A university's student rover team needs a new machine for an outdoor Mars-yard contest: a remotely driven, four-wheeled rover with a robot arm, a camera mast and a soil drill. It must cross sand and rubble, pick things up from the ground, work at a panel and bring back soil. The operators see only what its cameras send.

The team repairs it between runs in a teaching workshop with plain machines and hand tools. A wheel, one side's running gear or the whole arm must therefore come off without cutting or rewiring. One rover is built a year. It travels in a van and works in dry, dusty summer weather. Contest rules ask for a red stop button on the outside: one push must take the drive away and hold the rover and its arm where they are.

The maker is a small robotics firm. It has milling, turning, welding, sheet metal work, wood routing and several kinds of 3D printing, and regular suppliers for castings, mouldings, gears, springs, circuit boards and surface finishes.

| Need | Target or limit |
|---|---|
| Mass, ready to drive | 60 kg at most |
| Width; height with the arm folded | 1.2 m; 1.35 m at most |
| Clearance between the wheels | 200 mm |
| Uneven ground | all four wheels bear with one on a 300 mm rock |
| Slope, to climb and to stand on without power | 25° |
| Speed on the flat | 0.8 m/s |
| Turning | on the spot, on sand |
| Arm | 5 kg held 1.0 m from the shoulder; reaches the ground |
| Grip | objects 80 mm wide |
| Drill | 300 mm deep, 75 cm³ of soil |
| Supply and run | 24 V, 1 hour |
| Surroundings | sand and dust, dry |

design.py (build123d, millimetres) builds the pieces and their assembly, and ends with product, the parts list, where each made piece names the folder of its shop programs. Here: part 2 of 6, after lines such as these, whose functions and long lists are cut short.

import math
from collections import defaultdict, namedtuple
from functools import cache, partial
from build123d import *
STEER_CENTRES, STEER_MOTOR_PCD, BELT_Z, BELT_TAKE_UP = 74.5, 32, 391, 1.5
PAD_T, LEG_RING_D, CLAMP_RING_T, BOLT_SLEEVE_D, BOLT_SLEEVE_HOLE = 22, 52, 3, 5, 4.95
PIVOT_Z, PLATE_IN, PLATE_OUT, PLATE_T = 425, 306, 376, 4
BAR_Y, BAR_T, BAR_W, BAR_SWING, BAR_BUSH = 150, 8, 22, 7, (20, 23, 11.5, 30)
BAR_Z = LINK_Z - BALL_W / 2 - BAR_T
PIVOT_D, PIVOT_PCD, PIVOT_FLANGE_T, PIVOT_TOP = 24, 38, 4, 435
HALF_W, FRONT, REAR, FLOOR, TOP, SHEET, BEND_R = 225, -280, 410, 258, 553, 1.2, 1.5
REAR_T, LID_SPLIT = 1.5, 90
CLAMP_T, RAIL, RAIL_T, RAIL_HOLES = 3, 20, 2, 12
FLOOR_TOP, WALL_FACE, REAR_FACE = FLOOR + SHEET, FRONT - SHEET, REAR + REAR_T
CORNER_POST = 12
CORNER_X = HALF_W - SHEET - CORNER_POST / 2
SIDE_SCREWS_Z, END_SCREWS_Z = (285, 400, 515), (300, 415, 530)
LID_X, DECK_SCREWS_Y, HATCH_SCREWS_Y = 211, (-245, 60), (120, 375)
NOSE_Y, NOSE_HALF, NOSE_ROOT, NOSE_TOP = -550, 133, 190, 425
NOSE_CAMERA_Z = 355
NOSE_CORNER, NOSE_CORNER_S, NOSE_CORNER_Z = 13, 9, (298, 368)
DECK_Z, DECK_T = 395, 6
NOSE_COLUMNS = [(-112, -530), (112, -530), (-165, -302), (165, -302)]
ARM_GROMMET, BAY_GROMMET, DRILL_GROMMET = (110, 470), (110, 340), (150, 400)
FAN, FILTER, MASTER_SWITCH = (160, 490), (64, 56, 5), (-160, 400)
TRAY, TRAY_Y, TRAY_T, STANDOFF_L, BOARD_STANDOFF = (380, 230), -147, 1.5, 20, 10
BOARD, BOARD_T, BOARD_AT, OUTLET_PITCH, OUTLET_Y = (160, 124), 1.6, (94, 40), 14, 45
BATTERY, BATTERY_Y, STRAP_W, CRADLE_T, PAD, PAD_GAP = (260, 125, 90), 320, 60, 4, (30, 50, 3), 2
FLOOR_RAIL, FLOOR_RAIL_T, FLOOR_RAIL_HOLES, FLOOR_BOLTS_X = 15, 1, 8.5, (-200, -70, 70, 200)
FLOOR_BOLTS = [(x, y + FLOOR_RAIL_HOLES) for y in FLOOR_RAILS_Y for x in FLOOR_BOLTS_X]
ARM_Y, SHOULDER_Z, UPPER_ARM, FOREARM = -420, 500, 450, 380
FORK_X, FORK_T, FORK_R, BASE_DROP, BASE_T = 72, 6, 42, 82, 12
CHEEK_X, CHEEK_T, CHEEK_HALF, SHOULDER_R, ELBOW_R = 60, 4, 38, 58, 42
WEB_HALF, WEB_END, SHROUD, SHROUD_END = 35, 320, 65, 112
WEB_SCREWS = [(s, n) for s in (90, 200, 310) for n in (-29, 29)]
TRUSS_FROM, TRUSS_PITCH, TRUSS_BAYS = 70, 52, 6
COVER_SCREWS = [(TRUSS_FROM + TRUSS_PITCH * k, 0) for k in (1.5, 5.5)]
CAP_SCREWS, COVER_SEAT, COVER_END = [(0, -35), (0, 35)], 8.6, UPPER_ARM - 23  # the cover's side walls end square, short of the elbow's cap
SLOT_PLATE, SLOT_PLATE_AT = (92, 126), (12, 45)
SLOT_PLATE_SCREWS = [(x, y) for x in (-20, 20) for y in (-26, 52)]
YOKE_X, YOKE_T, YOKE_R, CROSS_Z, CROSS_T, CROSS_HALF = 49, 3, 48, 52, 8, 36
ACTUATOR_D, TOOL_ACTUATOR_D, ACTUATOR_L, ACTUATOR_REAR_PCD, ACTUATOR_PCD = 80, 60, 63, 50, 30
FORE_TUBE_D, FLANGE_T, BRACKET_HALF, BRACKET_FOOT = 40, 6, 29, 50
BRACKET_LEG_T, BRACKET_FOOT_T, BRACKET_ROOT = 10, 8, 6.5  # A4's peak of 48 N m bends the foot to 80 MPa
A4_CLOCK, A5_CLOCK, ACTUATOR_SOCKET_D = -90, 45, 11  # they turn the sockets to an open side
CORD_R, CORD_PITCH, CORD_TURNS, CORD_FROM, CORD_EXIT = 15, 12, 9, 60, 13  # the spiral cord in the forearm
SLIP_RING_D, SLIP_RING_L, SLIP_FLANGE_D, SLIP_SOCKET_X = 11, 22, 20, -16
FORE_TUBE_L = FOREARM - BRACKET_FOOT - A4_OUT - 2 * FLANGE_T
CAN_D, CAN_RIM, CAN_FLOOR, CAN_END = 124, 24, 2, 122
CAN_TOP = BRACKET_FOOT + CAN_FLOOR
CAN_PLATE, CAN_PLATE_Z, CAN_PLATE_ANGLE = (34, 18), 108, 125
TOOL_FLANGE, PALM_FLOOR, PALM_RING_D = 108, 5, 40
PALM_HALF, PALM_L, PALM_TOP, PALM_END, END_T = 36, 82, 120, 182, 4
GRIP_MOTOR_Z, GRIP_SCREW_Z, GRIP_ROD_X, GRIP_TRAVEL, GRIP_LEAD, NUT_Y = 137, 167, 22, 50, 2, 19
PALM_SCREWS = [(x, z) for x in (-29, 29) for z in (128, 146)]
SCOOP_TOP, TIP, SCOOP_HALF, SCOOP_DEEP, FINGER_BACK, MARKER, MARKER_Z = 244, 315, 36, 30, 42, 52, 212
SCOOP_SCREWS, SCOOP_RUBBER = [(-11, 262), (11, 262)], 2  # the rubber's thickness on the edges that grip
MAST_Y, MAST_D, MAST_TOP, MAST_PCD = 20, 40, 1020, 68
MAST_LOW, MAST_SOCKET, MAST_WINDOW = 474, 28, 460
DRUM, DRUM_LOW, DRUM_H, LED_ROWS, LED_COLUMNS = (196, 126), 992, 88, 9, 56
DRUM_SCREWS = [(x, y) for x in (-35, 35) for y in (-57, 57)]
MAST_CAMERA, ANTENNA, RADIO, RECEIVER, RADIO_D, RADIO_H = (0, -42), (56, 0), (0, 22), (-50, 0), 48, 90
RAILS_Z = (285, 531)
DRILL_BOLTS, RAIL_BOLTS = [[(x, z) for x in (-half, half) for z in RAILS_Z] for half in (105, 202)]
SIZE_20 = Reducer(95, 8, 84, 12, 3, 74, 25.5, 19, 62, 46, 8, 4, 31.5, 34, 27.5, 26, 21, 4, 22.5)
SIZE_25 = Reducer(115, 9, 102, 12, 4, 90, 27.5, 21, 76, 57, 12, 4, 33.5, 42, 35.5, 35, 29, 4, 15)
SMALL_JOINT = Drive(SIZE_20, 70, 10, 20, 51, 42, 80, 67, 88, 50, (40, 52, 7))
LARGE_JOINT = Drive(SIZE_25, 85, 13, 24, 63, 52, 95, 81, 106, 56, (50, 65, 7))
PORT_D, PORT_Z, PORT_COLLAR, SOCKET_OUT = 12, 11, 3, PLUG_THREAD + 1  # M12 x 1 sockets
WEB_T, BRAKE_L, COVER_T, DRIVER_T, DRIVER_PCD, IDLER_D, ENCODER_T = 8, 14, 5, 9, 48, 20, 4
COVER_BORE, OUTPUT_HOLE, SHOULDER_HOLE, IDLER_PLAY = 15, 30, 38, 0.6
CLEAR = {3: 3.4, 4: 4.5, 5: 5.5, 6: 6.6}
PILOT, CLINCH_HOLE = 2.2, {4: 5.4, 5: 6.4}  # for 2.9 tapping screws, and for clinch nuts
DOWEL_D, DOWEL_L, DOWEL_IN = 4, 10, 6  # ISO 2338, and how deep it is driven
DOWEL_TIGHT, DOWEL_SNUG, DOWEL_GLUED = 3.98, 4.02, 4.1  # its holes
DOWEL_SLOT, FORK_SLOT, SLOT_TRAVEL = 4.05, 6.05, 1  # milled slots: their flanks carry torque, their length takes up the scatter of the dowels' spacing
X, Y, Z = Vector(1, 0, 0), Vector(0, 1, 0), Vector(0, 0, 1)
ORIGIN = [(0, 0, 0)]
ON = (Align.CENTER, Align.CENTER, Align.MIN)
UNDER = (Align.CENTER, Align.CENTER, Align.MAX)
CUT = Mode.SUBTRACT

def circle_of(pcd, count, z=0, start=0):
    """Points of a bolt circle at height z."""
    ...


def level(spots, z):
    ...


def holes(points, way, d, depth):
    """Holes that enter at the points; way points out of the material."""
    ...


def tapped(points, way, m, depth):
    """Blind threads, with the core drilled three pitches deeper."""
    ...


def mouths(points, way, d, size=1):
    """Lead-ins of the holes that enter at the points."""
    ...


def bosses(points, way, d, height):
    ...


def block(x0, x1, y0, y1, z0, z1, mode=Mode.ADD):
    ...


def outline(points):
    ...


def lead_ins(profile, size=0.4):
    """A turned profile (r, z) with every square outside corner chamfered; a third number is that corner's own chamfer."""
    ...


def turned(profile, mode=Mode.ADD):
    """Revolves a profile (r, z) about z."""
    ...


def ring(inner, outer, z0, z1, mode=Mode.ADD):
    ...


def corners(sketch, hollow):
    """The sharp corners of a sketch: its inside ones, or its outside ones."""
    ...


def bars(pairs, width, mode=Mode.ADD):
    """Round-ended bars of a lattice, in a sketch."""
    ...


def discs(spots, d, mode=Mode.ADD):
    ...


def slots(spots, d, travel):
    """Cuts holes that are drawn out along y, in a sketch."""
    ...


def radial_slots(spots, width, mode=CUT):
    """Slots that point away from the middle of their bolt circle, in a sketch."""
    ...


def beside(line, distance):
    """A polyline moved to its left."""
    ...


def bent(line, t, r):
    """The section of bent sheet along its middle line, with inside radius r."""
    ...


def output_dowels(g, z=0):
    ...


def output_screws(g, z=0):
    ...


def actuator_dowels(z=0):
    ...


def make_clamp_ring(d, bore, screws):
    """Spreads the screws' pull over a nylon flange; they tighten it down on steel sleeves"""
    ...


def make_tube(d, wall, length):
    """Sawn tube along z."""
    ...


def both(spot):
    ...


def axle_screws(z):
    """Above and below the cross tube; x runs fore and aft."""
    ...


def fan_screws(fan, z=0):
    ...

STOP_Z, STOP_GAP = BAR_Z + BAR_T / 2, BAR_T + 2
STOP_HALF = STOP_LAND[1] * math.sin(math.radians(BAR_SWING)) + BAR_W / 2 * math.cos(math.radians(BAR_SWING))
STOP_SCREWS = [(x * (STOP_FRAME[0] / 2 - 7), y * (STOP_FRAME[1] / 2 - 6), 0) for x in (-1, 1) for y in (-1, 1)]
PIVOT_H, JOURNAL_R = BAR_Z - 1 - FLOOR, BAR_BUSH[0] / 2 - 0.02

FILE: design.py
PIVOT_PROFILE = lead_ins([  # z = 0 lies under the floor
    (8, -PIVOT_FLANGE_T), (25, -PIVOT_FLANGE_T), (25, 0), (PIVOT_D / 2, 0), (PIVOT_D / 2, PIVOT_H), (JOURNAL_R, PIVOT_H), (JOURNAL_R, PIVOT_TOP - FLOOR), (8, PIVOT_TOP - FLOOR)])


def make_bar_pivot():
    """Held at both ends, by the floor and by the saddle, so that the floor is loaded only in its plane."""
    with BuildPart() as pivot:
        turned(PIVOT_PROFILE)
        holes(circle_of(PIVOT_PCD, 4, 0, 45), Z, CLEAR[4], PIVOT_FLANGE_T)
    return pivot.part


def make_saddle():
    """On the cross tube: the socket for the mast's heel, and the arm that holds the top of the bar's pivot."""
    sleeve, socket = BAR_Z + BAR_BUSH[2] - 0.6, MAST_LOW + MAST_SOCKET
    with BuildPart() as saddle:
        bosses([(-25, 0, PIVOT_Z)], X, 47, 50)
        bosses([(0, MAST_Y, PIVOT_Z)], Z, MAST_D + 7, socket - PIVOT_Z)
        block(-6, 6, MAST_Y, BAR_Y, PIVOT_Z - 10, PIVOT_Z + 10)
        bosses([(0, BAR_Y, sleeve)], Z, 24.5, PIVOT_TOP - sleeve)
        bosses([(0, BAR_Y, PIVOT_Z - 14)], Z, 32, PIVOT_TOP - PIVOT_Z + 18)
        holes([(0, BAR_Y, sleeve)], -Z, BAR_BUSH[0] + 0.3, PIVOT_TOP + 1 - sleeve)
        mouths([(0, BAR_Y, sleeve)], -Z, BAR_BUSH[0] + 0.3, 0.6)
        holes([(30, 0, PIVOT_Z)], X, 40.3, 60)
        mouths([(-25, 0, PIVOT_Z)], -X, 40.3)
        holes([(0, -23.5, PIVOT_Z)], -Y, DOWEL_GLUED, 20)
        holes([(0, MAST_Y, socket)], Z, MAST_D + 0.4, MAST_SOCKET + 1)
        mouths([(0, MAST_Y, socket)], Z, MAST_D + 0.4)
        holes([(0, MAST_Y, socket)], Z, MAST_D - 4, socket - MAST_WINDOW + 11)
        holes([(0, MAST_Y, MAST_WINDOW)], Y, 20, MAST_D)  # for the mast's cables
    return saddle.part


# ---------------------------------------------------------------- Body
TUB_LINE = [(side * x, z) for side, order in ((-1, 1), (1, -1)) for x, z in [(HALF_W - 25, TOP - SHEET / 2), (HALF_W - SHEET / 2, TOP - SHEET / 2), (HALF_W - SHEET / 2, FLOOR + SHEET / 2)][::order]]
CORNER_Y = (FRONT + CORNER_POST / 2, REAR - CORNER_POST / 2)
TRAY_FEET = [(x * (TRAY[0] / 2 - 10), y * (TRAY[1] / 2 - 10)) for x in (-1, 1) for y in (-1, 1)]
STRAP_SCREWS = [(x * (BATTERY[0] / 2 + 15), y * 18) for x in (-1, 1) for y in (-1, 1)]
STRAP_NUTS, PIVOT_NUTS = [(x, y + BATTERY_Y) for x, y in STRAP_SCREWS], [(x, y + BAR_Y) for x, y, _ in circle_of(PIVOT_PCD, 4, 0, 45)]


def wall_nuts(side, x):
    """The clinch nuts of a side wall by their thread: for the stop frame, and for the axle."""
    return {4: [(side * x, BAR_Y + y, STOP_Z + z) for y, z, _ in STOP_SCREWS], 5: [(side * x, y, PIVOT_Z + z) for y, z, _ in axle_screws(0)]}


def side_screws(side):
    return [(side * HALF_W, y, z) for y in CORNER_Y for z in SIDE_SCREWS_Z]


def end_screws(y):
    return [(x, y, z) for x in (-CORNER_X, CORNER_X) for z in END_SCREWS_Z]


def lid_points(rows, z):
    return [(x, y, z) for x in (-LID_X, LID_X) for y in rows]


def make_tub():
    with BuildPart() as tub:
        extrude(Plane.XZ.offset(-FRONT) * bent(TUB_LINE, SHEET, BEND_R), amount=REAR - FRONT, dir=Y)
        for side in (-1, 1):
            holes(side_screws(side), X * side, CLEAR[4], SHEET)
            holes([(side * HALF_W, 0, PIVOT_Z)], X * side, 36.2, SHEET)
            for m, points in wall_nuts(side, HALF_W).items():
                holes(points, X * side, CLINCH_HOLE[m], SHEET)
        with BuildSketch(Plane.YZ):
            with Locations((BAR_Y, BAR_Z - 1 + BAR_BUSH[2] / 2)):
                RectangleRounded(2 * STOP_HALF + 2, BAR_BUSH[2] + 0.4, 1)
        extrude(amount=HALF_W, both=True, mode=CUT)
        holes(lid_points(DECK_SCREWS_Y + HATCH_SCREWS_Y, TOP), Z, CLINCH_HOLE[4], SHEET)
        holes(level(STRAP_NUTS + PIVOT_NUTS, FLOOR), -Z, CLINCH_HOLE[4], SHEET)
        holes([(x, y + TRAY_Y, FLOOR) for x, y in TRAY_FEET], -Z, CLEAR[4], SHEET)
        holes(level(FLOOR_BOLTS, FLOOR), -Z, CLEAR[4], SHEET)
        holes([(0, BAR_Y, FLOOR)], -Z, PIVOT_D + 0.2, SHEET)
    return tub.part


CORNER_LOW, CORNER_HIGH = FLOOR + 5, TOP - 5


def make_corner_post():
    with BuildPart() as post:
        half = CORNER_POST / 2
        block(-half, half, -half, half, CORNER_LOW, CORNER_HIGH)
        holes([(half, 0, z) for z in SIDE_SCREWS_Z], X, 4, CORNER_POST)
        holes([(0, half, z) for z in END_SCREWS_Z], Y, 4, CORNER_POST)
    return post.part


DECK_MID = DECK_Z + DECK_T / 2
DECK_REAR_SCREWS = (-140, 0, 140)


def end_wall():
    with Locations((0, (FLOOR + TOP) / 2)):
        RectangleRounded(2 * HALF_W, TOP - FLOOR, 3)
    discs([(x, z) for x, _, z in end_screws(0)], CLEAR[4], CUT)


def make_front_wall():
    with BuildPart() as wall:
        with BuildSketch():
            end_wall()
            discs([(x, DECK_MID) for x in DECK_REAR_SCREWS], CLEAR[3], CUT)
            discs([ARM_GROMMET, BAY_GROMMET], 30, CUT)
        extrude(amount=SHEET)
    return wall.part


BODY_FAN = (60, 25, 50, 4)
FAN_SCREWS = fan_screws(BODY_FAN)


def make_rear_wall():
    """With the fan's outlet, the air inlet and the master switch"""
    with BuildPart() as wall:
        with BuildSketch():
            end_wall()
            discs(DRILL_BOLTS + RAIL_BOLTS, CLEAR[5], CUT)
            discs([DRILL_GROMMET], 30, CUT)
            discs([MASTER_SWITCH], 22.3, CUT)
            discs([(FAN[0] + x, FAN[1] + y) for x, y, _ in FAN_SCREWS], CLEAR[4], CUT)
            bars([((x - half, FAN[1] + y), (x + half, FAN[1] + y)) for x in (-FAN[0], FAN[0]) for y, half in ((-21, 12), (-14, 20), (-7, 24), (0, 25), (7, 24), (14, 20), (21, 12))], 4.5, CUT)
        extrude(amount=REAR_T)
    return wall.part


RAIL_HALF = CORNER_X - CORNER_POST / 2 - 0.8


def make_rear_rail():
    """An angle inside the rear wall, which carries the drill's bolts out to the corner posts"""
    with BuildPart() as rail:
        extrude(outline([(0, 0), (RAIL, 0), (RAIL, RAIL_T), (RAIL_T, RAIL_T), (RAIL_T, RAIL), (0, RAIL)]), amount=RAIL_HALF, both=True)
        holes([(RAIL_HOLES, 0, x) for x, z in DRILL_BOLTS + RAIL_BOLTS if z == RAILS_Z[0]], -Y, CLEAR[5], RAIL_T)
    return rail.part


def make_floor_rail():
    """An angle across the tub's floor, which carries battery, differential and tray out to the side walls"""
    leg, wall = FLOOR_RAIL, FLOOR_RAIL_T
    with BuildPart() as rail:
        extrude(outline([(0, 0), (leg, 0), (leg, wall), (wall, wall), (wall, leg), (0, leg)]), amount=RAIL_HALF, both=True)
        holes([(FLOOR_RAIL_HOLES, 0, x) for x in FLOOR_BOLTS_X], -Y, CLEAR[4], wall)
    return rail.part


def make_lid(y0, y1, rows, mast):
    with BuildPart() as lid:
        with BuildSketch():
            with Locations((0, (y0 + y1) / 2)):
                RectangleRounded(2 * HALF_W, y1 - y0, 3)
            discs(lid_points(rows, 0), CLEAR[4], CUT)
            if mast:
                discs([(0, MAST_Y)], MAST_D + 1, CUT)
                discs([(x, y + MAST_Y) for x, y, _ in circle_of(MAST_PCD, 4, 0, 45)], CLEAR[4], CUT)
        extrude(amount=SHEET)
    return lid.part


def make_deck_lid():
    return make_lid(WALL_FACE, LID_SPLIT, DECK_SCREWS_Y, True)


def make_battery_hatch():
    return make_lid(LID_SPLIT + 1, REAR_FACE, HATCH_SCREWS_Y, False)


def make_lid_lap():
    """Shuts the seam between the two lids from below"""
    with BuildPart() as lap:
        with BuildSketch():
            RectangleRounded(2 * HALF_W - 52, 20, 2)
        extrude(amount=SHEET)
    return lap.part


NOSE_BACK = WALL_FACE - SHEET
NOSE_OUTSIDE = [(-HALF_W, NOSE_BACK), (-NOSE_ROOT, NOSE_BACK), (-NOSE_HALF, NOSE_Y), (NOSE_HALF, NOSE_Y), (NOSE_ROOT, NOSE_BACK), (HALF_W, NOSE_BACK)]
NOSE_LINE, NOSE_INSIDE = beside(NOSE_OUTSIDE, SHEET / 2), beside(NOSE_OUTSIDE, SHEET)
NOSE_SIDE_L = math.dist(*NOSE_OUTSIDE[3:5])
SLOPE_FROM, SLOPE_TO = 6, NOSE_SIDE_L - 6  # the top edge rises between these, along the side
SLOPE = math.degrees(math.atan2(TOP - NOSE_TOP, SLOPE_TO - SLOPE_FROM))


def nose_side(side):
    """The plane of a side's outer face: x runs back from the front corner, y up; z points out on the left and in on the right."""
    back = Vector(side * (NOSE_ROOT - NOSE_HALF), NOSE_BACK - NOSE_Y).normalized()
    return Plane(origin=(side * NOSE_HALF, NOSE_Y, 0), x_dir=back, z_dir=back.cross(Z))


def deck_side_screws(side):
    return [nose_side(side).from_local_coords((s, DECK_MID, 0)) for s in (NOSE_CORNER_S, 125, 235)], nose_side(side).z_dir * side


def corner_screws(side, inset=0):
    return [nose_side(side).from_local_coords((NOSE_CORNER_S, z, -side * inset)) for z in NOSE_CORNER_Z], nose_side(side).z_dir * side


DECK_FRONT_SCREWS = [(x, NOSE_Y, DECK_MID) for x in (-80, 80)]
NOSE_CAMERA_SCREWS = [(x, NOSE_Y, NOSE_CAMERA_Z) for x in (-13, 13)]


def make_nose():
    with BuildPart() as nose:
        extrude(Plane.XY.offset(FLOOR) * bent(NOSE_LINE, SHEET, BEND_R), amount=TOP - FLOOR, dir=Z)
        for side in (-1, 1):
            extrude(nose_side(side) * outline([(-40, NOSE_TOP), (SLOPE_FROM, NOSE_TOP), (SLOPE_TO, TOP), (-40, TOP)]), amount=20, both=True, mode=CUT)
            holes(*deck_side_screws(side), CLEAR[3], SHEET)
            holes(*corner_screws(side), CLEAR[3], SHEET)
        block(-NOSE_HALF, NOSE_HALF, NOSE_Y, NOSE_Y + 5, NOSE_TOP, TOP, CUT)
        holes(end_screws(NOSE_BACK), -Y, CLEAR[4], SHEET)
        holes(DECK_FRONT_SCREWS + NOSE_CAMERA_SCREWS, -Y, CLEAR[3], SHEET)
        holes([(0, NOSE_Y, NOSE_CAMERA_Z)], -Y, 8, SHEET)
    return nose.part


NOSE_CORNER_MID = sum(NOSE_CORNER_Z) / 2


def make_nose_corner():
    """Stiffens a front corner under the deck; turned over, it serves the other side."""
    corner, back = Vector(NOSE_INSIDE[3]), nose_side(1).x_dir
    plan = [corner + back * 2, corner + back * NOSE_CORNER, corner + (back - X) * NOSE_CORNER, corner - X * NOSE_CORNER, corner - X * 2]
    with BuildPart() as strip:
        extrude(Plane.XY.offset(NOSE_CORNER_MID) * outline([(p.X, p.Y) for p in plan]), amount=DECK_Z - NOSE_CORNER_MID - 1, both=True)
        holes(*corner_screws(1, SHEET), PILOT, 10)
    return strip.part


def bay_plan(less):
    """The inside of the nose, seen from above."""
    (x0, y0), (x1, y1) = NOSE_INSIDE[3:5]
    with BuildSketch() as plan:
        add(outline([(-x0 + less, y0 + less), (x0 - less, y0 + less), (x1 - less, y1 - less), (-x1 + less, y1 - less)]))
        fillet(plan.vertices(), 4)
    return plan.sketch


def make_arm_deck():
    """Carries the arm's first joint between the walls of the nose"""
    gear, mid = SMALL_JOINT.gear, DECK_T / 2
    with BuildPart() as deck:
        with BuildSketch() as plan:
            add(bay_plan(0))
            for side in (-1, 1):
                for window in ([(68, -440), (68, -470), (100, -505), (120, -505), (134, -440)], [(68, -420), (138, -420), (158, -325), (135, -325), (68, -385)], [(12, -355), (55, -368), (125, -302), (12, -302)], [(12, -485), (52, -478), (92, -528), (12, -528)]):
                    add(outline([(x * side, y) for x, y in window]), mode=CUT)
            fillet(corners(plan, True), 5)
            discs([(0, ARM_Y)], gear.body + 0.4, CUT)
            discs([(x, y + ARM_Y) for x, y, _ in circle_of(gear.pcd, gear.n)], CLEAR[3], CUT)
            discs(NOSE_COLUMNS, CLEAR[4], CUT)
        extrude(amount=DECK_T)
        tapped([(x, NOSE_Y + SHEET, mid) for x, _, _ in DECK_FRONT_SCREWS], -Y, 3, 10)
        tapped([(x, WALL_FACE, mid) for x in DECK_REAR_SCREWS], Y, 3, 10)
        for side in (-1, 1):
            points, way = deck_side_screws(side)
            tapped([p - way * SHEET - Z * DECK_Z for p in points], way, 3, 10)
    return deck.part


def make_nose_floor():
    with BuildPart() as floor:
        with BuildSketch():
            add(bay_plan(0.5))
            discs(NOSE_COLUMNS, CLEAR[4], CUT)
        extrude(amount=SHEET)
    return floor.part


COLUMN_L = DECK_Z - FLOOR_TOP


def make_nose_column():
    with BuildPart() as column:
        ring(0, 10, 0, COLUMN_L)
        tapped([(0, 0, 0)], -Z, 4, 12)
        tapped([(0, 0, COLUMN_L)], Z, 4, 12)
    return column.part


LINING_T = 0.5


def make_bay_lining():
    low, rise = DECK_Z + DECK_T + 1, (TOP - NOSE_TOP) / (SLOPE_TO - SLOPE_FROM)
    with BuildPart() as lining:
        extrude(outline([(10, low), (SLOPE_TO - 4, low), (SLOPE_TO - 4, TOP - 4 * rise - 8), (10, NOSE_TOP + 4 * rise - 8)]), amount=LINING_T)
    return lining.part


def make_side_edging():
    """A channel along x over a side's sloping edge, its ends cut plumb; it serves left and right."""
    long, lean = math.hypot(SLOPE_TO - SLOPE_FROM, TOP - NOSE_TOP), math.tan(math.radians(SLOPE))
    with BuildPart() as edging:
        extrude(outline([(end + y * lean, y) for end, y in ((0, -4.5), (long, -4.5), (long, 2.9), (0, 2.9))]), amount=2.6, both=True)
        fillet(edging.edges().filter_by(Axis.X), 1)
        block(-5, long + 5, -5, 0.09, -SHEET / 2 - 0.1, SHEET / 2 + 0.1, CUT)
    return edging.part


def make_front_edging():
    with BuildPart() as edging:
        block(2 - NOSE_HALF, NOSE_HALF - 2, -2.6, 2.6, -4.5, 3)
        fillet(edging.edges().filter_by(Axis.X), 1)
        block(-NOSE_HALF, NOSE_HALF, -SHEET / 2 - 0.1, SHEET / 2 + 0.1, -5, 0.1, CUT)
        for side in (-1, 1):
            block(side * (NOSE_HALF - 5), side * NOSE_HALF, -SHEET / 2 - 0.1, 3, -5, 0.1, CUT)
    return edging.part


CLAMP_IN = NOSE_ROOT + 2


def make_nose_clamp():
    """Holds the nose's flange flat up to its bend, against the arm's moment; y is the height."""
    with BuildPart() as clamp:
        with BuildSketch():
            with Locations(((CLAMP_IN + HALF_W) / 2, (FLOOR + TOP) / 2)):
                RectangleRounded(HALF_W - CLAMP_IN, TOP - FLOOR, 2)
            discs([(CORNER_X, z) for z in END_SCREWS_Z], CLEAR[4], CUT)
        extrude(amount=CLAMP_T / 2, both=True)
    return clamp.part


def make_seam_strip():
    """Covers the seam between nose and body."""
    with BuildPart() as strip:
        block(-3.5, 3.5, -2.5, 0, FLOOR, TOP)
        fillet(strip.edges().filter_by(Axis.Z).group_by(Axis.Y)[0], 1.5)
    return strip.part


# Bought boxes on the tray: length, width, height; place
ELECTRONICS = {
    "Computer": ((117, 112, 44), (-112, -42)),
    "Network switch": ((90, 56, 24), (-120, 62)),
    "Inertial unit": ((40, 36, 14), (-30, 70)),
    "Converter 12 V": ((70, 60, 28), (-5, -70)),
    "Converter 5 V": ((56, 36, 20), (-18, 5)),
    "Contactor": ((56, 44, 52), (80, -50)),
    "Main fuse": ((60, 24, 24), (145, -50)),
}
CHASSIS_OUTLETS = [f"{corner} {motor}" for corner in ("right front", "right rear", "left front", "left rear") for motor in ("wheel", "steering")] + ["drill feed", "auger"]
ARM_OUTLETS = ["A1", "A2", "A3", "wrist"]
OUTLETS = {name: (OUTLET_PITCH * (k - 4.5), side * OUTLET_Y) for side, first, row in ((1, 0, CHASSIS_OUTLETS), (-1, 0, ["12 V", "5 V"]), (-1, 6, ARM_OUTLETS)) for k, name in enumerate(row, first)}
INLETS = {"battery": (-62, -10), "feed": (-44, -10), "return": (-6, -12), "contactor": (26, 4), "stop": (-35, -46), "coil": (-22, -46), "stop sense": (-22, -54), "chassis bus": (-74.5, 36), "arm bus": (8, -55)}
BOARD_SCREWS = [(x * (BOARD[0] / 2 - 5), y * (BOARD[1] / 2 - 5)) for x in (-1, 1) for y in (-1, 1)] + [(10, -10)]


def box_screws(size, at=(0, 0)):
    return [(at[0] + side * (size[0] / 2 - 8), at[1], 0) for side in (-1, 1)]


def make_electronics_tray():
    with BuildPart() as tray:
        with BuildSketch():
            RectangleRounded(*TRAY, 8)
            discs(TRAY_FEET, CLEAR[4], CUT)
            discs([p for size, at in ELECTRONICS.values() for p in box_screws(size, at)], CLEAR[3], CUT)
            discs([(x + BOARD_AT[0], y + BOARD_AT[1]) for x, y in BOARD_SCREWS], CLEAR[3], CUT)
            with Locations(*[(BOARD_AT[0] + BOARD_SCREWS[-1][0] + x, BOARD_AT[1]) for x in (-38, 38)]):
                RectangleRounded(60, BOARD[1] - 26, 8, mode=CUT)
            with Locations(ELECTRONICS["Computer"][1]):
                RectangleRounded(76, 90, 8, mode=CUT)
        extrude(amount=TRAY_T)
    return tray.part


def make_power_board():
    with BuildPart() as board:
        with BuildSketch():
            Rectangle(*BOARD)
            discs(BOARD_SCREWS, 3.2, CUT)
        extrude(amount=BOARD_T)
    return board.part


STRAP_END = BATTERY[0] / 2 + 26
STRAP_LINE = [(side * x, z + SHEET / 2) for side, order in ((-1, 1), (1, -1)) for x, z in [(STRAP_END, CRADLE_T), (BATTERY[0] / 2 + 1, CRADLE_T), (BATTERY[0] / 2 + 1, BATTERY[2] + PAD_GAP)][::order]]


def make_battery_cradle():
    """A fence round the battery, with a seat for each foot of the strap"""
    long, wide = BATTERY[0] + 1, BATTERY[1] + 1
    with BuildPart() as cradle:
        with BuildSketch():
            RectangleRounded(long + 5, wide + 5, 6)
        extrude(amount=14)
        block(-STRAP_END, STRAP_END, -STRAP_W / 2, STRAP_W / 2, 0, CRADLE_T)
        block(-STRAP_END, STRAP_END, -STRAP_W / 2 - 1, STRAP_W / 2 + 1, CRADLE_T, 14, CUT)
        with BuildSketch():
            RectangleRounded(long, wide, 3.5)
        extrude(amount=14, mode=CUT)
        holes(level(STRAP_SCREWS, CRADLE_T), Z, CLEAR[4], CRADLE_T)
    return cradle.part


def make_battery_strap():
    with BuildPart() as strap:
        extrude(Plane.XZ * bent(STRAP_LINE, SHEET, BEND_R), amount=STRAP_W / 2, both=True)
        holes(level(STRAP_SCREWS, CRADLE_T + SHEET), Z, CLEAR[4], SHEET)
    return strap.part


# ---------------------------------------------------------------- Arm joints; z = 0 is the reducer's seat
def stack_low(d):
    return -d.web + 1.5 + (d.coil - d.stack) / 2


def brake_screws(d, z):
    return circle_of(d.rear - 8, 3, z, 30)


def phase_holes(d, z):
    return circle_of(d.rear - 8, 3, z, 90)


def brake_hub(d):
    """The shaft where the brake's disc floats on it: its diameter, and its width across two flats."""
    return d.bearing[0] - 1, d.bearing[0] - 2.6


def brake_hub_end(d):
    return -d.web - WEB_T - 0.5


def encoder_bore(d):
    return d.bearing[0] - 3


def rear_screws(d, z):
    return circle_of((d.barrel + d.rear) / 2, 6, z, 30)


def joint_housing_profile(d):
    g, behind, seat = d.gear, -d.web - WEB_T, d.bearing[1] / 2 + 0.01  # H7, between a shoulder and the brake
    return lead_ins([
        (g.body / 2 + 0.01, 0), (g.od / 2, 0), (g.od / 2, -10), (d.barrel / 2, -10), (d.barrel / 2, -d.length), (d.rear / 2, -d.length), (d.rear / 2, behind),
        (seat, behind, 0.3), (seat, behind + d.bearing[2]), (seat - 1.5, behind + d.bearing[2], 0), (seat - 1.5, -d.web, 0), (d.stator / 2 - 1.5, -d.web), (d.stator / 2 - 1.5, stack_low(d), 0.3), (d.stator / 2 + 0.025, stack_low(d)),
        (d.stator / 2 + 0.025, -g.depth - 0.5), (g.body / 2 + 0.01, -g.depth - 0.5)])


def make_joint_housing(d):
    with BuildPart() as housing:
        turned(joint_housing_profile(d))
        holes(circle_of(d.gear.pcd, d.gear.n), Z, d.gear.m, 10)
        holes(brake_screws(d, -d.web - WEB_T), -Z, 3, WEB_T)
        holes(phase_holes(d, -d.web - WEB_T), -Z, CLEAR[3], WEB_T)  # for the motor's three phases
        tapped(rear_screws(d, -d.length), -Z, 3, 10)
        holes([(d.barrel / 2, 0, PORT_Z - d.length)], X, PORT_D, 10)  # tapped for the socket
    return housing.part


def shaft_end(d):
    return -d.length + 2 + DRIVER_T + 1


def rotor_shaft_profile(d):
    """The recess for the reducer's input; the rotor's seat; the bearing's k5 journal; the brake's hub; the encoder ring's seat, 0.04 tight, with its shoulder."""
    g, shoulder, behind, step = d.gear, stack_low(d) + d.stack + 2, brake_hub_end(d), shaft_end(d) + ENCODER_T
    seat, journal, hub, encoder, bore = d.seat / 2 - 0.02, d.bearing[0] / 2 + 0.005, brake_hub(d)[0] / 2, encoder_bore(d) / 2 + 0.02, d.bearing[0] / 2 - 3
    return lead_ins([
        (g.in_d / 2 + 0.02, 3 - g.low), (d.seat / 2 + 2, 3 - g.low), (d.seat / 2 + 2, shoulder), (seat, shoulder), (seat, stack_low(d) - 3), (journal, stack_low(d) - 3), (journal, behind),
        (hub, behind), (hub, step), (encoder, step), (encoder, shaft_end(d)), (bore, shaft_end(d)), (bore, -g.low - 4), (g.bore / 2, -g.low - 4), (g.bore / 2, -g.low), (g.in_d / 2 + 0.02, -g.low)], 0.3)


def make_rotor_shaft(d):
    with BuildPart() as shaft:
        turned(rotor_shaft_profile(d))
        for side in (-1, 1):
            block(-d.seat, d.seat, side * brake_hub(d)[1] / 2, side * d.seat, shaft_end(d), brake_hub_end(d), CUT)
        holes(circle_of(d.gear.in_pcd, 3, -d.gear.low), Z, 3.2, 4)
    return shaft.part


def joint_cover_profile(d):
    """z = 0 lies on the housing's rear face; the spigot runs in the bush of the far fork or cheek."""
    boss = 2 * (FORK_X if d is LARGE_JOINT else CHEEK_X) - d.gear.out - d.length - 1 - IDLER_PLAY
    return lead_ins([
        (COVER_BORE / 2, 2), (d.rear / 2 - 0.03, 2), (d.rear / 2 - 0.03, 0), (d.barrel / 2, 0), (d.barrel / 2, -COVER_T), (14, -COVER_T), (14, -boss),
        (IDLER_D / 2 - 0.025, -boss), (IDLER_D / 2 - 0.025, -boss - 8), (COVER_BORE / 2, -boss - 8)])


def make_joint_cover(d):
    with BuildPart() as cover:
        turned(joint_cover_profile(d))
        holes(rear_screws(d, -COVER_T), -Z, CLEAR[3], COVER_T)
        holes(circle_of(DRIVER_PCD, 3, -COVER_T, 60), -Z, CLEAR[3], COVER_T + 2)
    return cover.part


def make_small_joint_housing():
    return make_joint_housing(SMALL_JOINT)


def make_large_joint_housing():
    return make_joint_housing(LARGE_JOINT)


def make_small_rotor_shaft():
    return make_rotor_shaft(SMALL_JOINT)


def make_large_rotor_shaft():
    return make_rotor_shaft(LARGE_JOINT)


def make_small_joint_cover():
    return make_joint_cover(SMALL_JOINT)


def make_large_joint_cover():
    return make_joint_cover(LARGE_JOINT)


# ---------------------------------------------------------------- Arm links; plates lie with x along the link and y to its front
FORK_SCREWS = [(-BASE_DROP - BASE_T / 2, y, 0) for y in (-19, 0, 19)]
FORK_DOWELS = [(-BASE_DROP - BASE_T / 2, y, 0) for y in (-34, 34)]  # they carry the shoulder's torque, and hold the two forks in line: one in a hole, one in a slot


def make_turret_base():
    """Its two ends are milled: they set the forks square, and their spacing."""
    with BuildPart() as base:
        with BuildSketch():
            Rectangle(2 * FORK_X, 2 * FORK_R)
            Circle(OUTPUT_HOLE / 2, mode=CUT)
            discs(output_screws(SIZE_20), CLEAR[4], CUT)
            radial_slots(output_dowels(SIZE_20), DOWEL_SLOT)
            bars([((x, -22), (x, 22)) for x in (-43, 43)], 18, CUT)
        extrude(amount=BASE_T)
        for side in (-1, 1):
            tapped([(side * FORK_X, y, BASE_T / 2) for _, y, _ in FORK_SCREWS], X * side, 5, 12)
            holes([(side * FORK_X, y, BASE_T / 2) for _, y, _ in FORK_DOWELS], X * side, 5.98, 12)
    return base.part


def make_fork(driven):
    with BuildPart() as fork:
        with BuildSketch() as plate:
            Circle(FORK_R)
            Rectangle(BASE_DROP + BASE_T + 3, 2 * FORK_R, align=(Align.MAX, Align.CENTER))
            fillet(plate.vertices().group_by(Axis.X)[0], 3)
            bars([((-60, -16), (-60, 16))], 26, CUT)
            discs(FORK_SCREWS, CLEAR[5], CUT)
            discs(FORK_DOWELS[:1], 6.02, CUT)
            slots(FORK_DOWELS[1:], FORK_SLOT, SLOT_TRAVEL)
            Circle(SHOULDER_HOLE / 2 if driven else 11.5, mode=CUT)
            if driven:
                discs(output_screws(SIZE_25), CLEAR[4], CUT)
                radial_slots(output_dowels(SIZE_25), DOWEL_SLOT)
        extrude(amount=FORK_T)
    return fork.part


def make_drive_fork():
    return make_fork(True)


def make_idler_fork():
    return make_fork(False)

def make_cheek(driven):
    """A trussed side of the upper arm, from the shoulder's axis to the elbow's."""
    d = LARGE_JOINT
    with BuildPart() as cheek:
        with BuildSketch() as plate:
            Circle(SHOULDER_R)
            discs([(UPPER_ARM, 0)], 2 * ELBOW_R)
            Rectangle(UPPER_ARM, 2 * CHEEK_HALF, align=(Align.MIN, Align.CENTER))
            fillet(corners(plate, True), 30)
            for k in range(TRUSS_BAYS - 1):
                middle, side = TRUSS_FROM + TRUSS_PITCH * (k + 1), (-1) ** k
                add(outline([(middle - 41, side * 22), (middle + 41, side * 22), (middle, -side * 12.5)]), mode=CUT)
            fillet(corners(plate, True), 4)
            discs(WEB_SCREWS, 3.2, CUT)
            discs(COVER_SCREWS + [(UPPER_ARM + x, y) for x, y in CAP_SCREWS], 3, CUT)
            if driven:
                Circle(d.gear.body / 2 + 0.2, mode=CUT)
                discs(circle_of(d.gear.pcd, d.gear.n), CLEAR[4], CUT)
                with Locations((UPPER_ARM, 0)):
                    Circle(OUTPUT_HOLE / 2, mode=CUT)
                    discs(output_screws(SIZE_20), CLEAR[4], CUT)
                    radial_slots(output_dowels(SIZE_20), DOWEL_SLOT)
            else:
                Circle(28, mode=CUT)
                discs(rear_screws(d, 0), CLEAR[3], CUT)
                discs([(UPPER_ARM, 0)], 23, CUT)
        extrude(amount=CHEEK_T)
    return cheek.part


def make_drive_cheek():
    return make_cheek(True)


def make_idler_cheek():
    return make_cheek(False)


WEB_PORT, WEB_EXIT, WEB_EYE, WRIST_EYE = (24, -4, WEB_END), (-20, WEB_HALF, 160), (6, 24, WEB_END + 9), (6, 40, WEB_END + 13)


def make_arm_web():
    """The box between the cheeks; z runs along the arm, -y is its front. Its foot shrouds the shoulder's drum."""
    def profile(wall):
        front = SHROUD - 3 * wall
        return Plane.YZ * outline([(WEB_HALF - wall, 30), (WEB_HALF - wall, WEB_END - wall), (wall - WEB_HALF, WEB_END - wall), (wall - WEB_HALF, SHROUD_END + 40 - wall),
                                   (-front, SHROUD_END - wall), (-front, -20 + 16 * wall), (-48, -38 + 28 * wall)])
    with BuildPart() as web:
        extrude(profile(0), amount=CHEEK_X, both=True)
        fillet(web.edges().filter_by(Axis.X).filter_by(lambda e: e.center().Z > -25 and e.center().Y < 0 or e.center().Z > 300), 6)
        for x in (-56, -6, 12, 30, 56):  # ribs down the front
            block(x - 4, x + 4, -WEB_HALF - 3, -WEB_HALF + 1, SHROUD_END + 30, WEB_END - 8)
        extrude(profile(2), amount=CHEEK_X - 2, both=True, mode=CUT)
        bosses([(-CHEEK_X, -n, s) for s, n in WEB_SCREWS], X, 9, 2 * CHEEK_X)
        holes([(CHEEK_X, 0, 0)], X, 2 * SHOULDER_R + 2, 2 * CHEEK_X)
        for side in (-1, 1):
            holes([(side * CHEEK_X, -n, s) for s, n in WEB_SCREWS], X * side, PILOT, 13)
        holes([(SLOT_PLATE_AT[0] + x, -SHROUD, SLOT_PLATE_AT[1] + z) for x, z in SLOT_PLATE_SCREWS], -Y, PILOT, 9)
        holes([WEB_PORT], Z, 22, 2)  # the shoulder's cable and its plug go in
        holes([WEB_EXIT], Y, 22, 2)  # and out
        bosses([WEB_EYE], X, 22, 8)  # holds the elbow's cable
        bosses([WRIST_EYE], X, 16, 8)  # and the wrist's
        holes([WEB_EYE], -X, 11, 8)
        holes([WRIST_EYE], -X, 7, 8)
    return web.part


def make_slotted_plate():
    with BuildPart() as plate:
        with BuildSketch():
            RectangleRounded(*SLOT_PLATE, 8)
            bars([((-22, y), (22, y)) for y in (-46, 28)], 22, CUT)
            discs(SLOT_PLATE_SCREWS, 3.2, CUT)
            discs([(x, 0) for x in (-26, 26)], 6, CUT)
        extrude(amount=2)
    return plate.part


def make_arm_cover():
    """A crowned shell over a cheek's truss."""
    with BuildPart() as cover:
        for wall, mode in ((0, Mode.ADD), (1.8, CUT)):
            half = CHEEK_HALF - wall
            with BuildSketch(Plane.YZ.offset(SHOULDER_R + 8 + wall)) as section:
                with BuildLine():
                    Polyline((-half, 9 - wall), (-half, 0), (half, 0), (half, 9 - wall))
                    ThreePointArc((half, 9 - wall), (0, 14 - wall), (-half, 9 - wall))
                make_face()
                fillet(section.vertices().group_by(Axis.Y)[-1], 6 - wall)
            extrude(amount=COVER_END - SHOULDER_R - 8 - wall, dir=X, mode=mode)
        bosses(level(COVER_SCREWS, 0), Z, 10, 13)
        holes([(UPPER_ARM, 0, 20)], Z, 2 * ELBOW_R + 1, 20)
        holes(level(COVER_SCREWS, 0), -Z, CLEAR[3], 14)
        holes(level(COVER_SCREWS, COVER_SEAT + 7), Z, 6.4, 7)
    return cover.part


def make_elbow_cap(high):
    with BuildPart() as cap:
        Cylinder(ELBOW_R, high, align=ON)
        fillet(cap.edges().group_by(Axis.Z)[-1], 7)
        turned([(0, 0), (ELBOW_R - 2, 0), (ELBOW_R - 2, high - 7), (ELBOW_R - 7, high - 2), (0, high - 2)], CUT)
        bosses(level(CAP_SCREWS, 0), Z, 12, high - 3)
        holes(level(CAP_SCREWS, 0), -Z, CLEAR[3], COVER_SEAT)
        holes(level(CAP_SCREWS, high), Z, 6.4, high - COVER_SEAT)
    return cap.part


def make_black_elbow_cap():
    return make_elbow_cap(16)


def make_white_elbow_cap():
    return make_elbow_cap(48)


YOKE_SCREWS = [(CROSS_Z + CROSS_T / 2, y, 0) for y in (-18, 0, 18)]
YOKE_DOWELS = [(CROSS_Z + CROSS_T / 2, y, 0) for y in (-30, 30)]  # they carry the elbow's torque: one in a hole, one in a slot
YOKE_BACK = YOKE_X - SIZE_20.ft - SMALL_JOINT.length - COVER_T


def make_yoke(driven):
    d = SMALL_JOINT
    with BuildPart() as yoke:
        with BuildSketch() as plate:
            Circle(YOKE_R)
            Rectangle(CROSS_Z + CROSS_T + 2, 2 * CROSS_HALF, align=(Align.MIN, Align.CENTER))
            fillet(corners(plate, True), 8)
            fillet(corners(plate, False), 3)
            Circle(d.gear.body / 2 + 0.2 if driven else 28, mode=CUT)
            discs(circle_of(d.gear.pcd, d.gear.n) if driven else rear_screws(d, 0), CLEAR[3], CUT)
            discs(YOKE_SCREWS, CLEAR[4], CUT)
            discs(YOKE_DOWELS[:1], DOWEL_SNUG, CUT)
            slots(YOKE_DOWELS[1:], DOWEL_SLOT, SLOT_TRAVEL)
        extrude(amount=YOKE_T)
    return yoke.part


def make_drive_yoke():
    return make_yoke(True)


def make_idler_yoke():
    return make_yoke(False)


def make_cross_plate():
    """Its two ends are milled: they set the yokes square, and their spacing."""
    with BuildPart() as plate:
        with BuildSketch():
            add(outline([(YOKE_BACK, -CROSS_HALF), (YOKE_X, -CROSS_HALF), (YOKE_X, CROSS_HALF), (YOKE_BACK, CROSS_HALF)]))
            Circle(14, mode=CUT)
            discs(circle_of(ACTUATOR_REAR_PCD, 4, 0, 45), CLEAR[4], CUT)
        extrude(amount=CROSS_T)
        for x, way in ((YOKE_BACK, -X), (YOKE_X, X)):
            tapped([(x, y, CROSS_T / 2) for _, y, _ in YOKE_SCREWS], way, 4, 10)
            holes([(x, y, CROSS_T / 2) for _, y, _ in YOKE_DOWELS], way, DOWEL_TIGHT, DOWEL_L - YOKE_T + 2)
    return plate.part


FLANGE_PIN = 16  # from the tube's end; a pin clocks each flange
TUBE_FLANGE_PROFILE = lead_ins([(7, 0), (28, 0), (28, FLANGE_T + 4), (22, FLANGE_T + 4), (22, FLANGE_T + 26), (FORE_TUBE_D / 2 + 0.05, FLANGE_T + 26), (FORE_TUBE_D / 2 + 0.05, FLANGE_T), (7, FLANGE_T)])


def make_tube_flange():
    with BuildPart() as flange:
        turned(TUBE_FLANGE_PROFILE)
        holes(circle_of(ACTUATOR_PCD, 6), -Z, CLEAR[3], FLANGE_T)
        holes(actuator_dowels()[:1], -Z, DOWEL_SNUG, FLANGE_T)
        with BuildSketch():
            radial_slots(actuator_dowels()[1:], DOWEL_SLOT, Mode.ADD)
        extrude(amount=FLANGE_T, mode=CUT)
        holes([(0, -22, FLANGE_T + FLANGE_PIN)], -Y, DOWEL_GLUED, 10)
    return flange.part


WRIST_FLANGE_PROFILE = lead_ins([(18, 0), (BRACKET_HALF, 0), (BRACKET_HALF, FLANGE_T + 4), (22, FLANGE_T + 4), (22, FLANGE_T + 26), (FORE_TUBE_D / 2 + 0.05, FLANGE_T + 26), (FORE_TUBE_D / 2 + 0.05, FLANGE_T), (18, FLANGE_T)])


def make_wrist_flange():
    """Its screws come from the bracket's side; with the wrist off, a long key reaches the other flange's screws through it."""
    with BuildPart() as flange:
        turned(WRIST_FLANGE_PROFILE)
        holes(circle_of(ACTUATOR_REAR_PCD, 4, 0, 45), -Z, 4, FLANGE_T + 4)
        holes([(0, 22, FLANGE_T + FLANGE_PIN)], Y, DOWEL_GLUED, 10)
    return flange.part


def make_forearm_tube():
    with BuildPart() as tube:
        ring(FORE_TUBE_D - 3, FORE_TUBE_D, 0, FORE_TUBE_L)
        holes([(0, -FORE_TUBE_D / 2, z) for z in (FLANGE_PIN, FORE_TUBE_L - FLANGE_PIN)], -Y, DOWEL_GLUED, 10)
    return tube.part


BRACKET_X, BRACKET_SEAT, CORD_HOLE, TAIL_SLOT = ACTUATOR_L / 2 + BRACKET_LEG_T, BRACKET_FOOT - BRACKET_FOOT_T, 20, 8


def bracket_section(reach):
    """The angle in x and z, its leg and foot ending so far past the two axes."""
    root = (-ACTUATOR_L / 2, -BRACKET_SEAT)
    with BuildSketch() as section:
        add(outline([(-BRACKET_X, reach), (-BRACKET_X, -BRACKET_FOOT), (reach, -BRACKET_FOOT), (reach, root[1]), root, (root[0], reach)]))
        fillet(section.vertices().sort_by_distance((*root, 0))[0], BRACKET_ROOT)
    return Plane.XZ * section.sketch


def on_leg(spots):
    return [(-BRACKET_X, y, z) for z, y, _ in spots]


def make_wrist_bracket():
    """A milled angle with its leg on the wrist's axis and four holes in its foot."""
    section = bracket_section(BRACKET_HALF)
    with BuildPart() as bracket:
        extrude(section, amount=BRACKET_HALF, both=True)
        for plane, thick in ((Plane(origin=(-BRACKET_X, 0, 0), x_dir=Z, z_dir=X), BRACKET_LEG_T), (Plane.XY.offset(-BRACKET_FOOT), BRACKET_FOOT_T)):
            with BuildSketch(plane):  # round ends
                Rectangle(2 * BRACKET_HALF, 4 * BRACKET_HALF, align=(Align.MIN, Align.CENTER))
                Circle(BRACKET_HALF, mode=CUT)
            extrude(amount=thick, mode=CUT)
        holes(circle_of(ACTUATOR_REAR_PCD, 4, -BRACKET_FOOT, 45), -Z, CLEAR[4], BRACKET_FOOT_T)
        holes(on_leg(ORIGIN), -X, 16, BRACKET_LEG_T)
    return bracket.part


def make_forearm_bracket():
    angle = make_wrist_bracket()
    with BuildPart() as bracket:
        add(angle)
        holes(on_leg(circle_of(ACTUATOR_REAR_PCD, 4, 0, 45 + A5_CLOCK)), -X, CLEAR[4], BRACKET_LEG_T)
        holes([(0, CORD_EXIT + 1, -BRACKET_FOOT)], -Z, CORD_HOLE, BRACKET_FOOT_T)  # the cord's plug passes it
    return bracket.part


def make_tool_bracket():
    angle = make_wrist_bracket()
    with BuildPart() as bracket:
        add(angle)
        holes(on_leg(circle_of(ACTUATOR_PCD, 6)), -X, CLEAR[3], BRACKET_LEG_T)
        holes(on_leg(actuator_dowels()[:1]), -X, DOWEL_SNUG, BRACKET_LEG_T)
        with BuildSketch(Plane(origin=(-BRACKET_X, 0, 0), x_dir=Z, z_dir=-X)):
            radial_slots(actuator_dowels()[1:], DOWEL_SLOT, Mode.ADD)
        extrude(amount=-BRACKET_LEG_T, mode=CUT)
        with BuildSketch(Plane.XY.offset(-BRACKET_FOOT)):  # the slip ring's tail turns round in here
            bars([((0, 0), (-SLIP_SOCKET_X, 0))], TAIL_SLOT)
        extrude(amount=BRACKET_FOOT_T, mode=CUT)
    return bracket.part


CAN_PORT = CAN_TOP + ACTUATOR_L / 2  # the cable hole in its side, in line with the actuator's socket
CAN_PLATE_AT = Rot(0, 0, CAN_PLATE_ANGLE) * Plane.YZ.offset(CAN_D / 2 - 1).location * Pos(0, CAN_PLATE_Z)
CAN_PLATE_SCREWS = [(-11, 0, 0), (11, 0, 0)]


def make_wrist_can():
    """The round cover over the last joint, with a bead at its rim and two steps; the forearm swings in its notch."""
    r, floor = CAN_D / 2, BRACKET_FOOT
    with BuildPart() as can:
        turned([(SLIP_FLANGE_D / 2 + 0.2, floor), (r - 2.5, floor), (r - 2.5, CAN_RIM), (r - 1, CAN_RIM), (r + 1, CAN_RIM + 2), (r + 1, CAN_RIM + 5), (r, CAN_RIM + 6), (r, 74), (r - 1, 75), (r - 1.5, 98), (r - 2.5, 99),
                (r - 3.5, CAN_END), (r - 5.5, CAN_END), (r - 4.5, 98), (r - 3, CAN_TOP + 4), (r - 6, CAN_TOP), (SLIP_FLANGE_D / 2 + 0.2, CAN_TOP)])
        block(-BRACKET_X - 2, BRACKET_HALF + 2, -r - 2, 0, CAN_RIM, floor, CUT)
        holes(circle_of(ACTUATOR_REAR_PCD, 4, floor, 45), -Z, CLEAR[4], CAN_FLOOR)
        holes([(SLIP_SOCKET_X, 0, floor)], -Z, TAIL_SLOT, CAN_FLOOR)
        holes([(-r - 2, 0, CAN_PORT)], -X, 13, 10)
        holes([(0, r + 2, CAN_RIM + 14)], Y, 12, 6)
        with Locations(CAN_PLATE_AT):  # the plate's seat
            Box(CAN_PLATE[0] - 4, 10, 9, align=UNDER)
            holes(CAN_PLATE_SCREWS, Z, PILOT, 9)
    return can.part


def make_can_plate():
    """A bright plate on the can's front, with an eye for a tool's lead."""
    with BuildPart() as plate:
        with BuildSketch():
            RectangleRounded(*CAN_PLATE, 2)
            discs(CAN_PLATE_SCREWS, 3.2, CUT)
            SlotOverall(11, 5, mode=CUT)
        extrude(amount=1.5)
    return plate.part


# ---------------------------------------------------------------- Gripper
def make_palm():
    """A dome under the can, crossed by the channel of the finger slide."""
    with BuildPart() as palm:
        turned([(0, TOOL_FLANGE), (56, TOOL_FLANGE), (56, 124), (53, 138), (44, 152), (0, 152)])
        with BuildSketch(Plane.XZ) as channel:
            with Locations((0, (PALM_TOP + PALM_END) / 2)):
                Rectangle(2 * PALM_HALF, PALM_END - PALM_TOP)
            fillet(channel.vertices().group_by(Axis.Y)[0], 5)
        extrude(amount=PALM_L, both=True)
        turned([(0, TOOL_FLANGE + PALM_FLOOR), (53, TOOL_FLANGE + PALM_FLOOR), (53, 124), (50, 137), (42, 149), (0, 149)], CUT)
        block(2.5 - PALM_HALF, PALM_HALF - 2.5, -PALM_L, PALM_L, PALM_TOP + 2, PALM_END, CUT)
        for side in (-1, 1):
            bosses([(x, side * PALM_L, z) for x, z in PALM_SCREWS], -Y * side, 10, 20)
            holes([(x, side * PALM_L, z) for x, z in PALM_SCREWS], Y * side, PILOT, 13)
        holes(circle_of(ACTUATOR_PCD, 6, TOOL_FLANGE), -Z, BOLT_SLEEVE_HOLE, PALM_FLOOR)
        holes(actuator_dowels(TOOL_FLANGE), -Z, DOWEL_SNUG, PALM_FLOOR)
        holes([(0, 0, TOOL_FLANGE)], -Z, 14, PALM_FLOOR)
    return palm.part


def make_palm_ring():
    return make_clamp_ring(PALM_RING_D, 18, circle_of(ACTUATOR_PCD, 6))


GRIP_MOTOR_SCREWS = [(-11, 0, 0), (11, 0, 0)]


def make_slide_end():
    """x across the palm, y along the tool; the motor's slots set the belt."""
    with BuildPart() as end:
        with BuildSketch():
            with Locations((0, (PALM_TOP + PALM_END) / 2)):
                RectangleRounded(2 * PALM_HALF, PALM_END - PALM_TOP, 5)
            discs(PALM_SCREWS, 3.2, CUT)
            discs(both((GRIP_ROD_X, GRIP_SCREW_Z)), CLEAR[4], CUT)
            discs([(0, GRIP_SCREW_Z)], 7, CUT)
            slots([(0, GRIP_MOTOR_Z)], 12.2, BELT_TAKE_UP)
            slots([(x, GRIP_MOTOR_Z) for x, _, _ in GRIP_MOTOR_SCREWS], CLEAR[3], BELT_TAKE_UP)
        extrude(amount=END_T)
    return end.part


def make_guide_rod():
    with BuildPart() as rod:
        ring(0, 8, -PALM_L, PALM_L)
        for side in (-1, 1):
            tapped([(0, 0, side * PALM_L)], Z * side, 4, 8)
    return rod.part


def make_finger():
    """The front finger, shut; the rear one is the same, turned."""
    outer, low = PALM_L - GRIP_TRAVEL, GRIP_SCREW_Z - 13
    with BuildPart() as finger:
        side = [(6, low), (outer, low), (outer, PALM_END + 2), (FINGER_BACK, PALM_END + 4), (FINGER_BACK, 238), (FINGER_BACK - 3, 282), (SCOOP_DEEP, 282), (SCOOP_DEEP, SCOOP_TOP - 1), (18, 238), (6, PALM_END + 4)]
        extrude(Plane.YZ * outline(side), amount=31, both=True)
        with BuildSketch(Plane.XZ) as face:
            half = [(31, low), (31, PALM_END), (26, 192), (26, 238), (20, 246), (20, 282)]
            add(outline(half + [(-x, z) for x, z in half[::-1]]))
            fillet(face.vertices().group_by(Axis.Y)[-1], 6)
        extrude(amount=60, both=True, mode=Mode.INTERSECT)
        block(-20, 20, 0, FINGER_BACK - 8, 192, 232, CUT)
        holes([(x, outer, GRIP_SCREW_Z) for x in (-GRIP_ROD_X, GRIP_ROD_X)], Y, 10.2, outer)
        block(-7.1, 7.1, NUT_Y - 7.1, NUT_Y + 7.1, low, GRIP_SCREW_Z + 7, CUT)  # the nut's pocket
        block(-6, 6, 0, outer, low, GRIP_SCREW_Z + 6, CUT)
        holes([(x, FINGER_BACK + 1, z) for x, z in SCOOP_SCREWS], Y, 6.2, FINGER_BACK + 1 - SCOOP_DEEP - 4)
        holes([(x, FINGER_BACK, z) for x, z in SCOOP_SCREWS], Y, 3.2, FINGER_BACK)
    return finger.part


def scoop_shell(near, far):
    """What of the scoop's shell lies between two distances from the plane where the fingers meet."""
    with BuildPart() as scoop:
        for wall, mode in ((0, Mode.ADD), (2.5, CUT)):
            with BuildSketch(Plane.XZ.offset(-0.1)) as face:
                with BuildLine():
                    half = SCOOP_HALF - wall
                    Polyline((-half, TIP - 10 - wall), (-half, SCOOP_TOP), (half, SCOOP_TOP), (half, TIP - 10 - wall))
                    ThreePointArc((half, TIP - 10 - wall), (0, TIP - wall), (-half, TIP - 10 - wall))
                make_face()
                fillet(face.vertices().group_by(Axis.Y)[-1], 13 - wall)
            shell = extrude(amount=SCOOP_DEEP - 0.1 - wall, dir=Y, mode=Mode.PRIVATE).solid()
            add(shell.fillet(11 - wall, shell.edges().group_by(Axis.Y)[-1].filter_by(lambda e: e.center().Z > SCOOP_TOP + 1)), mode=mode)
        block(-SCOOP_HALF - 1, SCOOP_HALF + 1, near, far, SCOOP_TOP - 1, TIP + 1, Mode.INTERSECT)
    return scoop.part


def make_scoop_edge():
    """A rubber strip along the edge that grips."""
    return scoop_shell(0, SCOOP_RUBBER + 0.1)


def make_scoop():
    shell = scoop_shell(SCOOP_RUBBER + 0.1, SCOOP_DEEP + 1)
    with BuildPart() as scoop:
        add(shell)
        bosses([(x, SCOOP_DEEP, z) for x, z in SCOOP_SCREWS], -Y, 9, 12)
        holes([(x, SCOOP_DEEP, z) for x, z in SCOOP_SCREWS], Y, PILOT, 10.5)
    return scoop.part


def make_marker_plate():
    with BuildPart() as plate:
        with BuildSketch():
            RectangleRounded(MARKER, MARKER, 1.5)
        extrude(amount=2)
    return plate.part


def make_belt_cover():
    """Over the gripper's belt; it lies as the slide's end does."""
    ears = [p for p in PALM_SCREWS if p[1] > GRIP_MOTOR_Z]
    with BuildPart() as cover:
        with BuildSketch():
            bars([((0, GRIP_MOTOR_Z), (0, GRIP_SCREW_Z - 1))], 33)
        extrude(amount=23)
        fillet(cover.edges().group_by(Axis.Z)[-1], 3)
        with BuildSketch():
            bars([ears], 11)
        extrude(amount=3)
        with BuildSketch():
            bars([((0, GRIP_MOTOR_Z), (0, GRIP_SCREW_Z - 1))], 29.4)
        extrude(amount=21, mode=CUT)
        holes(level(ears, 3), Z, 3.2, 3)
    return cover.part


# ---------------------------------------------------------------- Mast
LID_FACE = TOP + SHEET


def make_mast_tube():
    return make_tube(MAST_D, 1, MAST_TOP - MAST_LOW)


def make_mast_foot():
    with BuildPart() as foot:
        turned(lead_ins([(MAST_D / 2 + 0.1, 0), (41, 0), (41, 5), (29, 5), (25, 12), (24, 55), (MAST_D / 2 + 0.1, 55)], 0.8))
        holes(circle_of(MAST_PCD, 4, 5, 45), Z, CLEAR[4], 5)
    return foot.part


def drum_plan(grow, z=0):
    return Plane.XY.offset(z) * SlotOverall(DRUM[0] + 2 * grow, DRUM[1] + 2 * grow, mode=Mode.PRIVATE)


RECEIVER_SIZE, RADIO_SCREWS = (40, 56, 22), [(-16, 0, 0), (16, 0, 0)]


def make_drum():
    """The core of the mast's head; z = 0 is the ledge under the LED band."""
    outside, ledge, chin, inside, floor = drum_plan(0), drum_plan(3, -3), drum_plan(-12, -13), drum_plan(-2), drum_plan(-13, -10)
    socket = MAST_TOP - DRUM_LOW
    with BuildPart() as drum:
        extrude(outside, amount=DRUM_H)
        extrude(ledge, amount=3)
        loft([chin.face(), Pos(0, 0, -3) * outside.face()])
        extrude(inside, amount=DRUM_H, mode=CUT)
        loft([floor.face(), inside.face()], mode=CUT)
        ring(0, MAST_D + 8, -11, socket + 3)
        bosses(level(DRUM_SCREWS, DRUM_H - 20), Z, 10, 20)
        holes([(0, 0, -13)], -Z, MAST_D + 0.2, socket + 13)
        mouths([(0, 0, -13)], -Z, MAST_D + 0.2)
        holes([(0, 0, socket + 3)], Z, 30, 3)
        holes(level(DRUM_SCREWS, DRUM_H), Z, PILOT, 12)
        holes([(-20, DRUM[1] / 2, 40)], Y, 8, 2)  # for the LED band's lead
        holes(level(box_screws(RECEIVER_SIZE, RECEIVER), -13), -Z, CLEAR[3], 3)
    return drum.part


SMALL_BASE_SCREWS = [(-7, 0, 0), (7, 0, 0)]
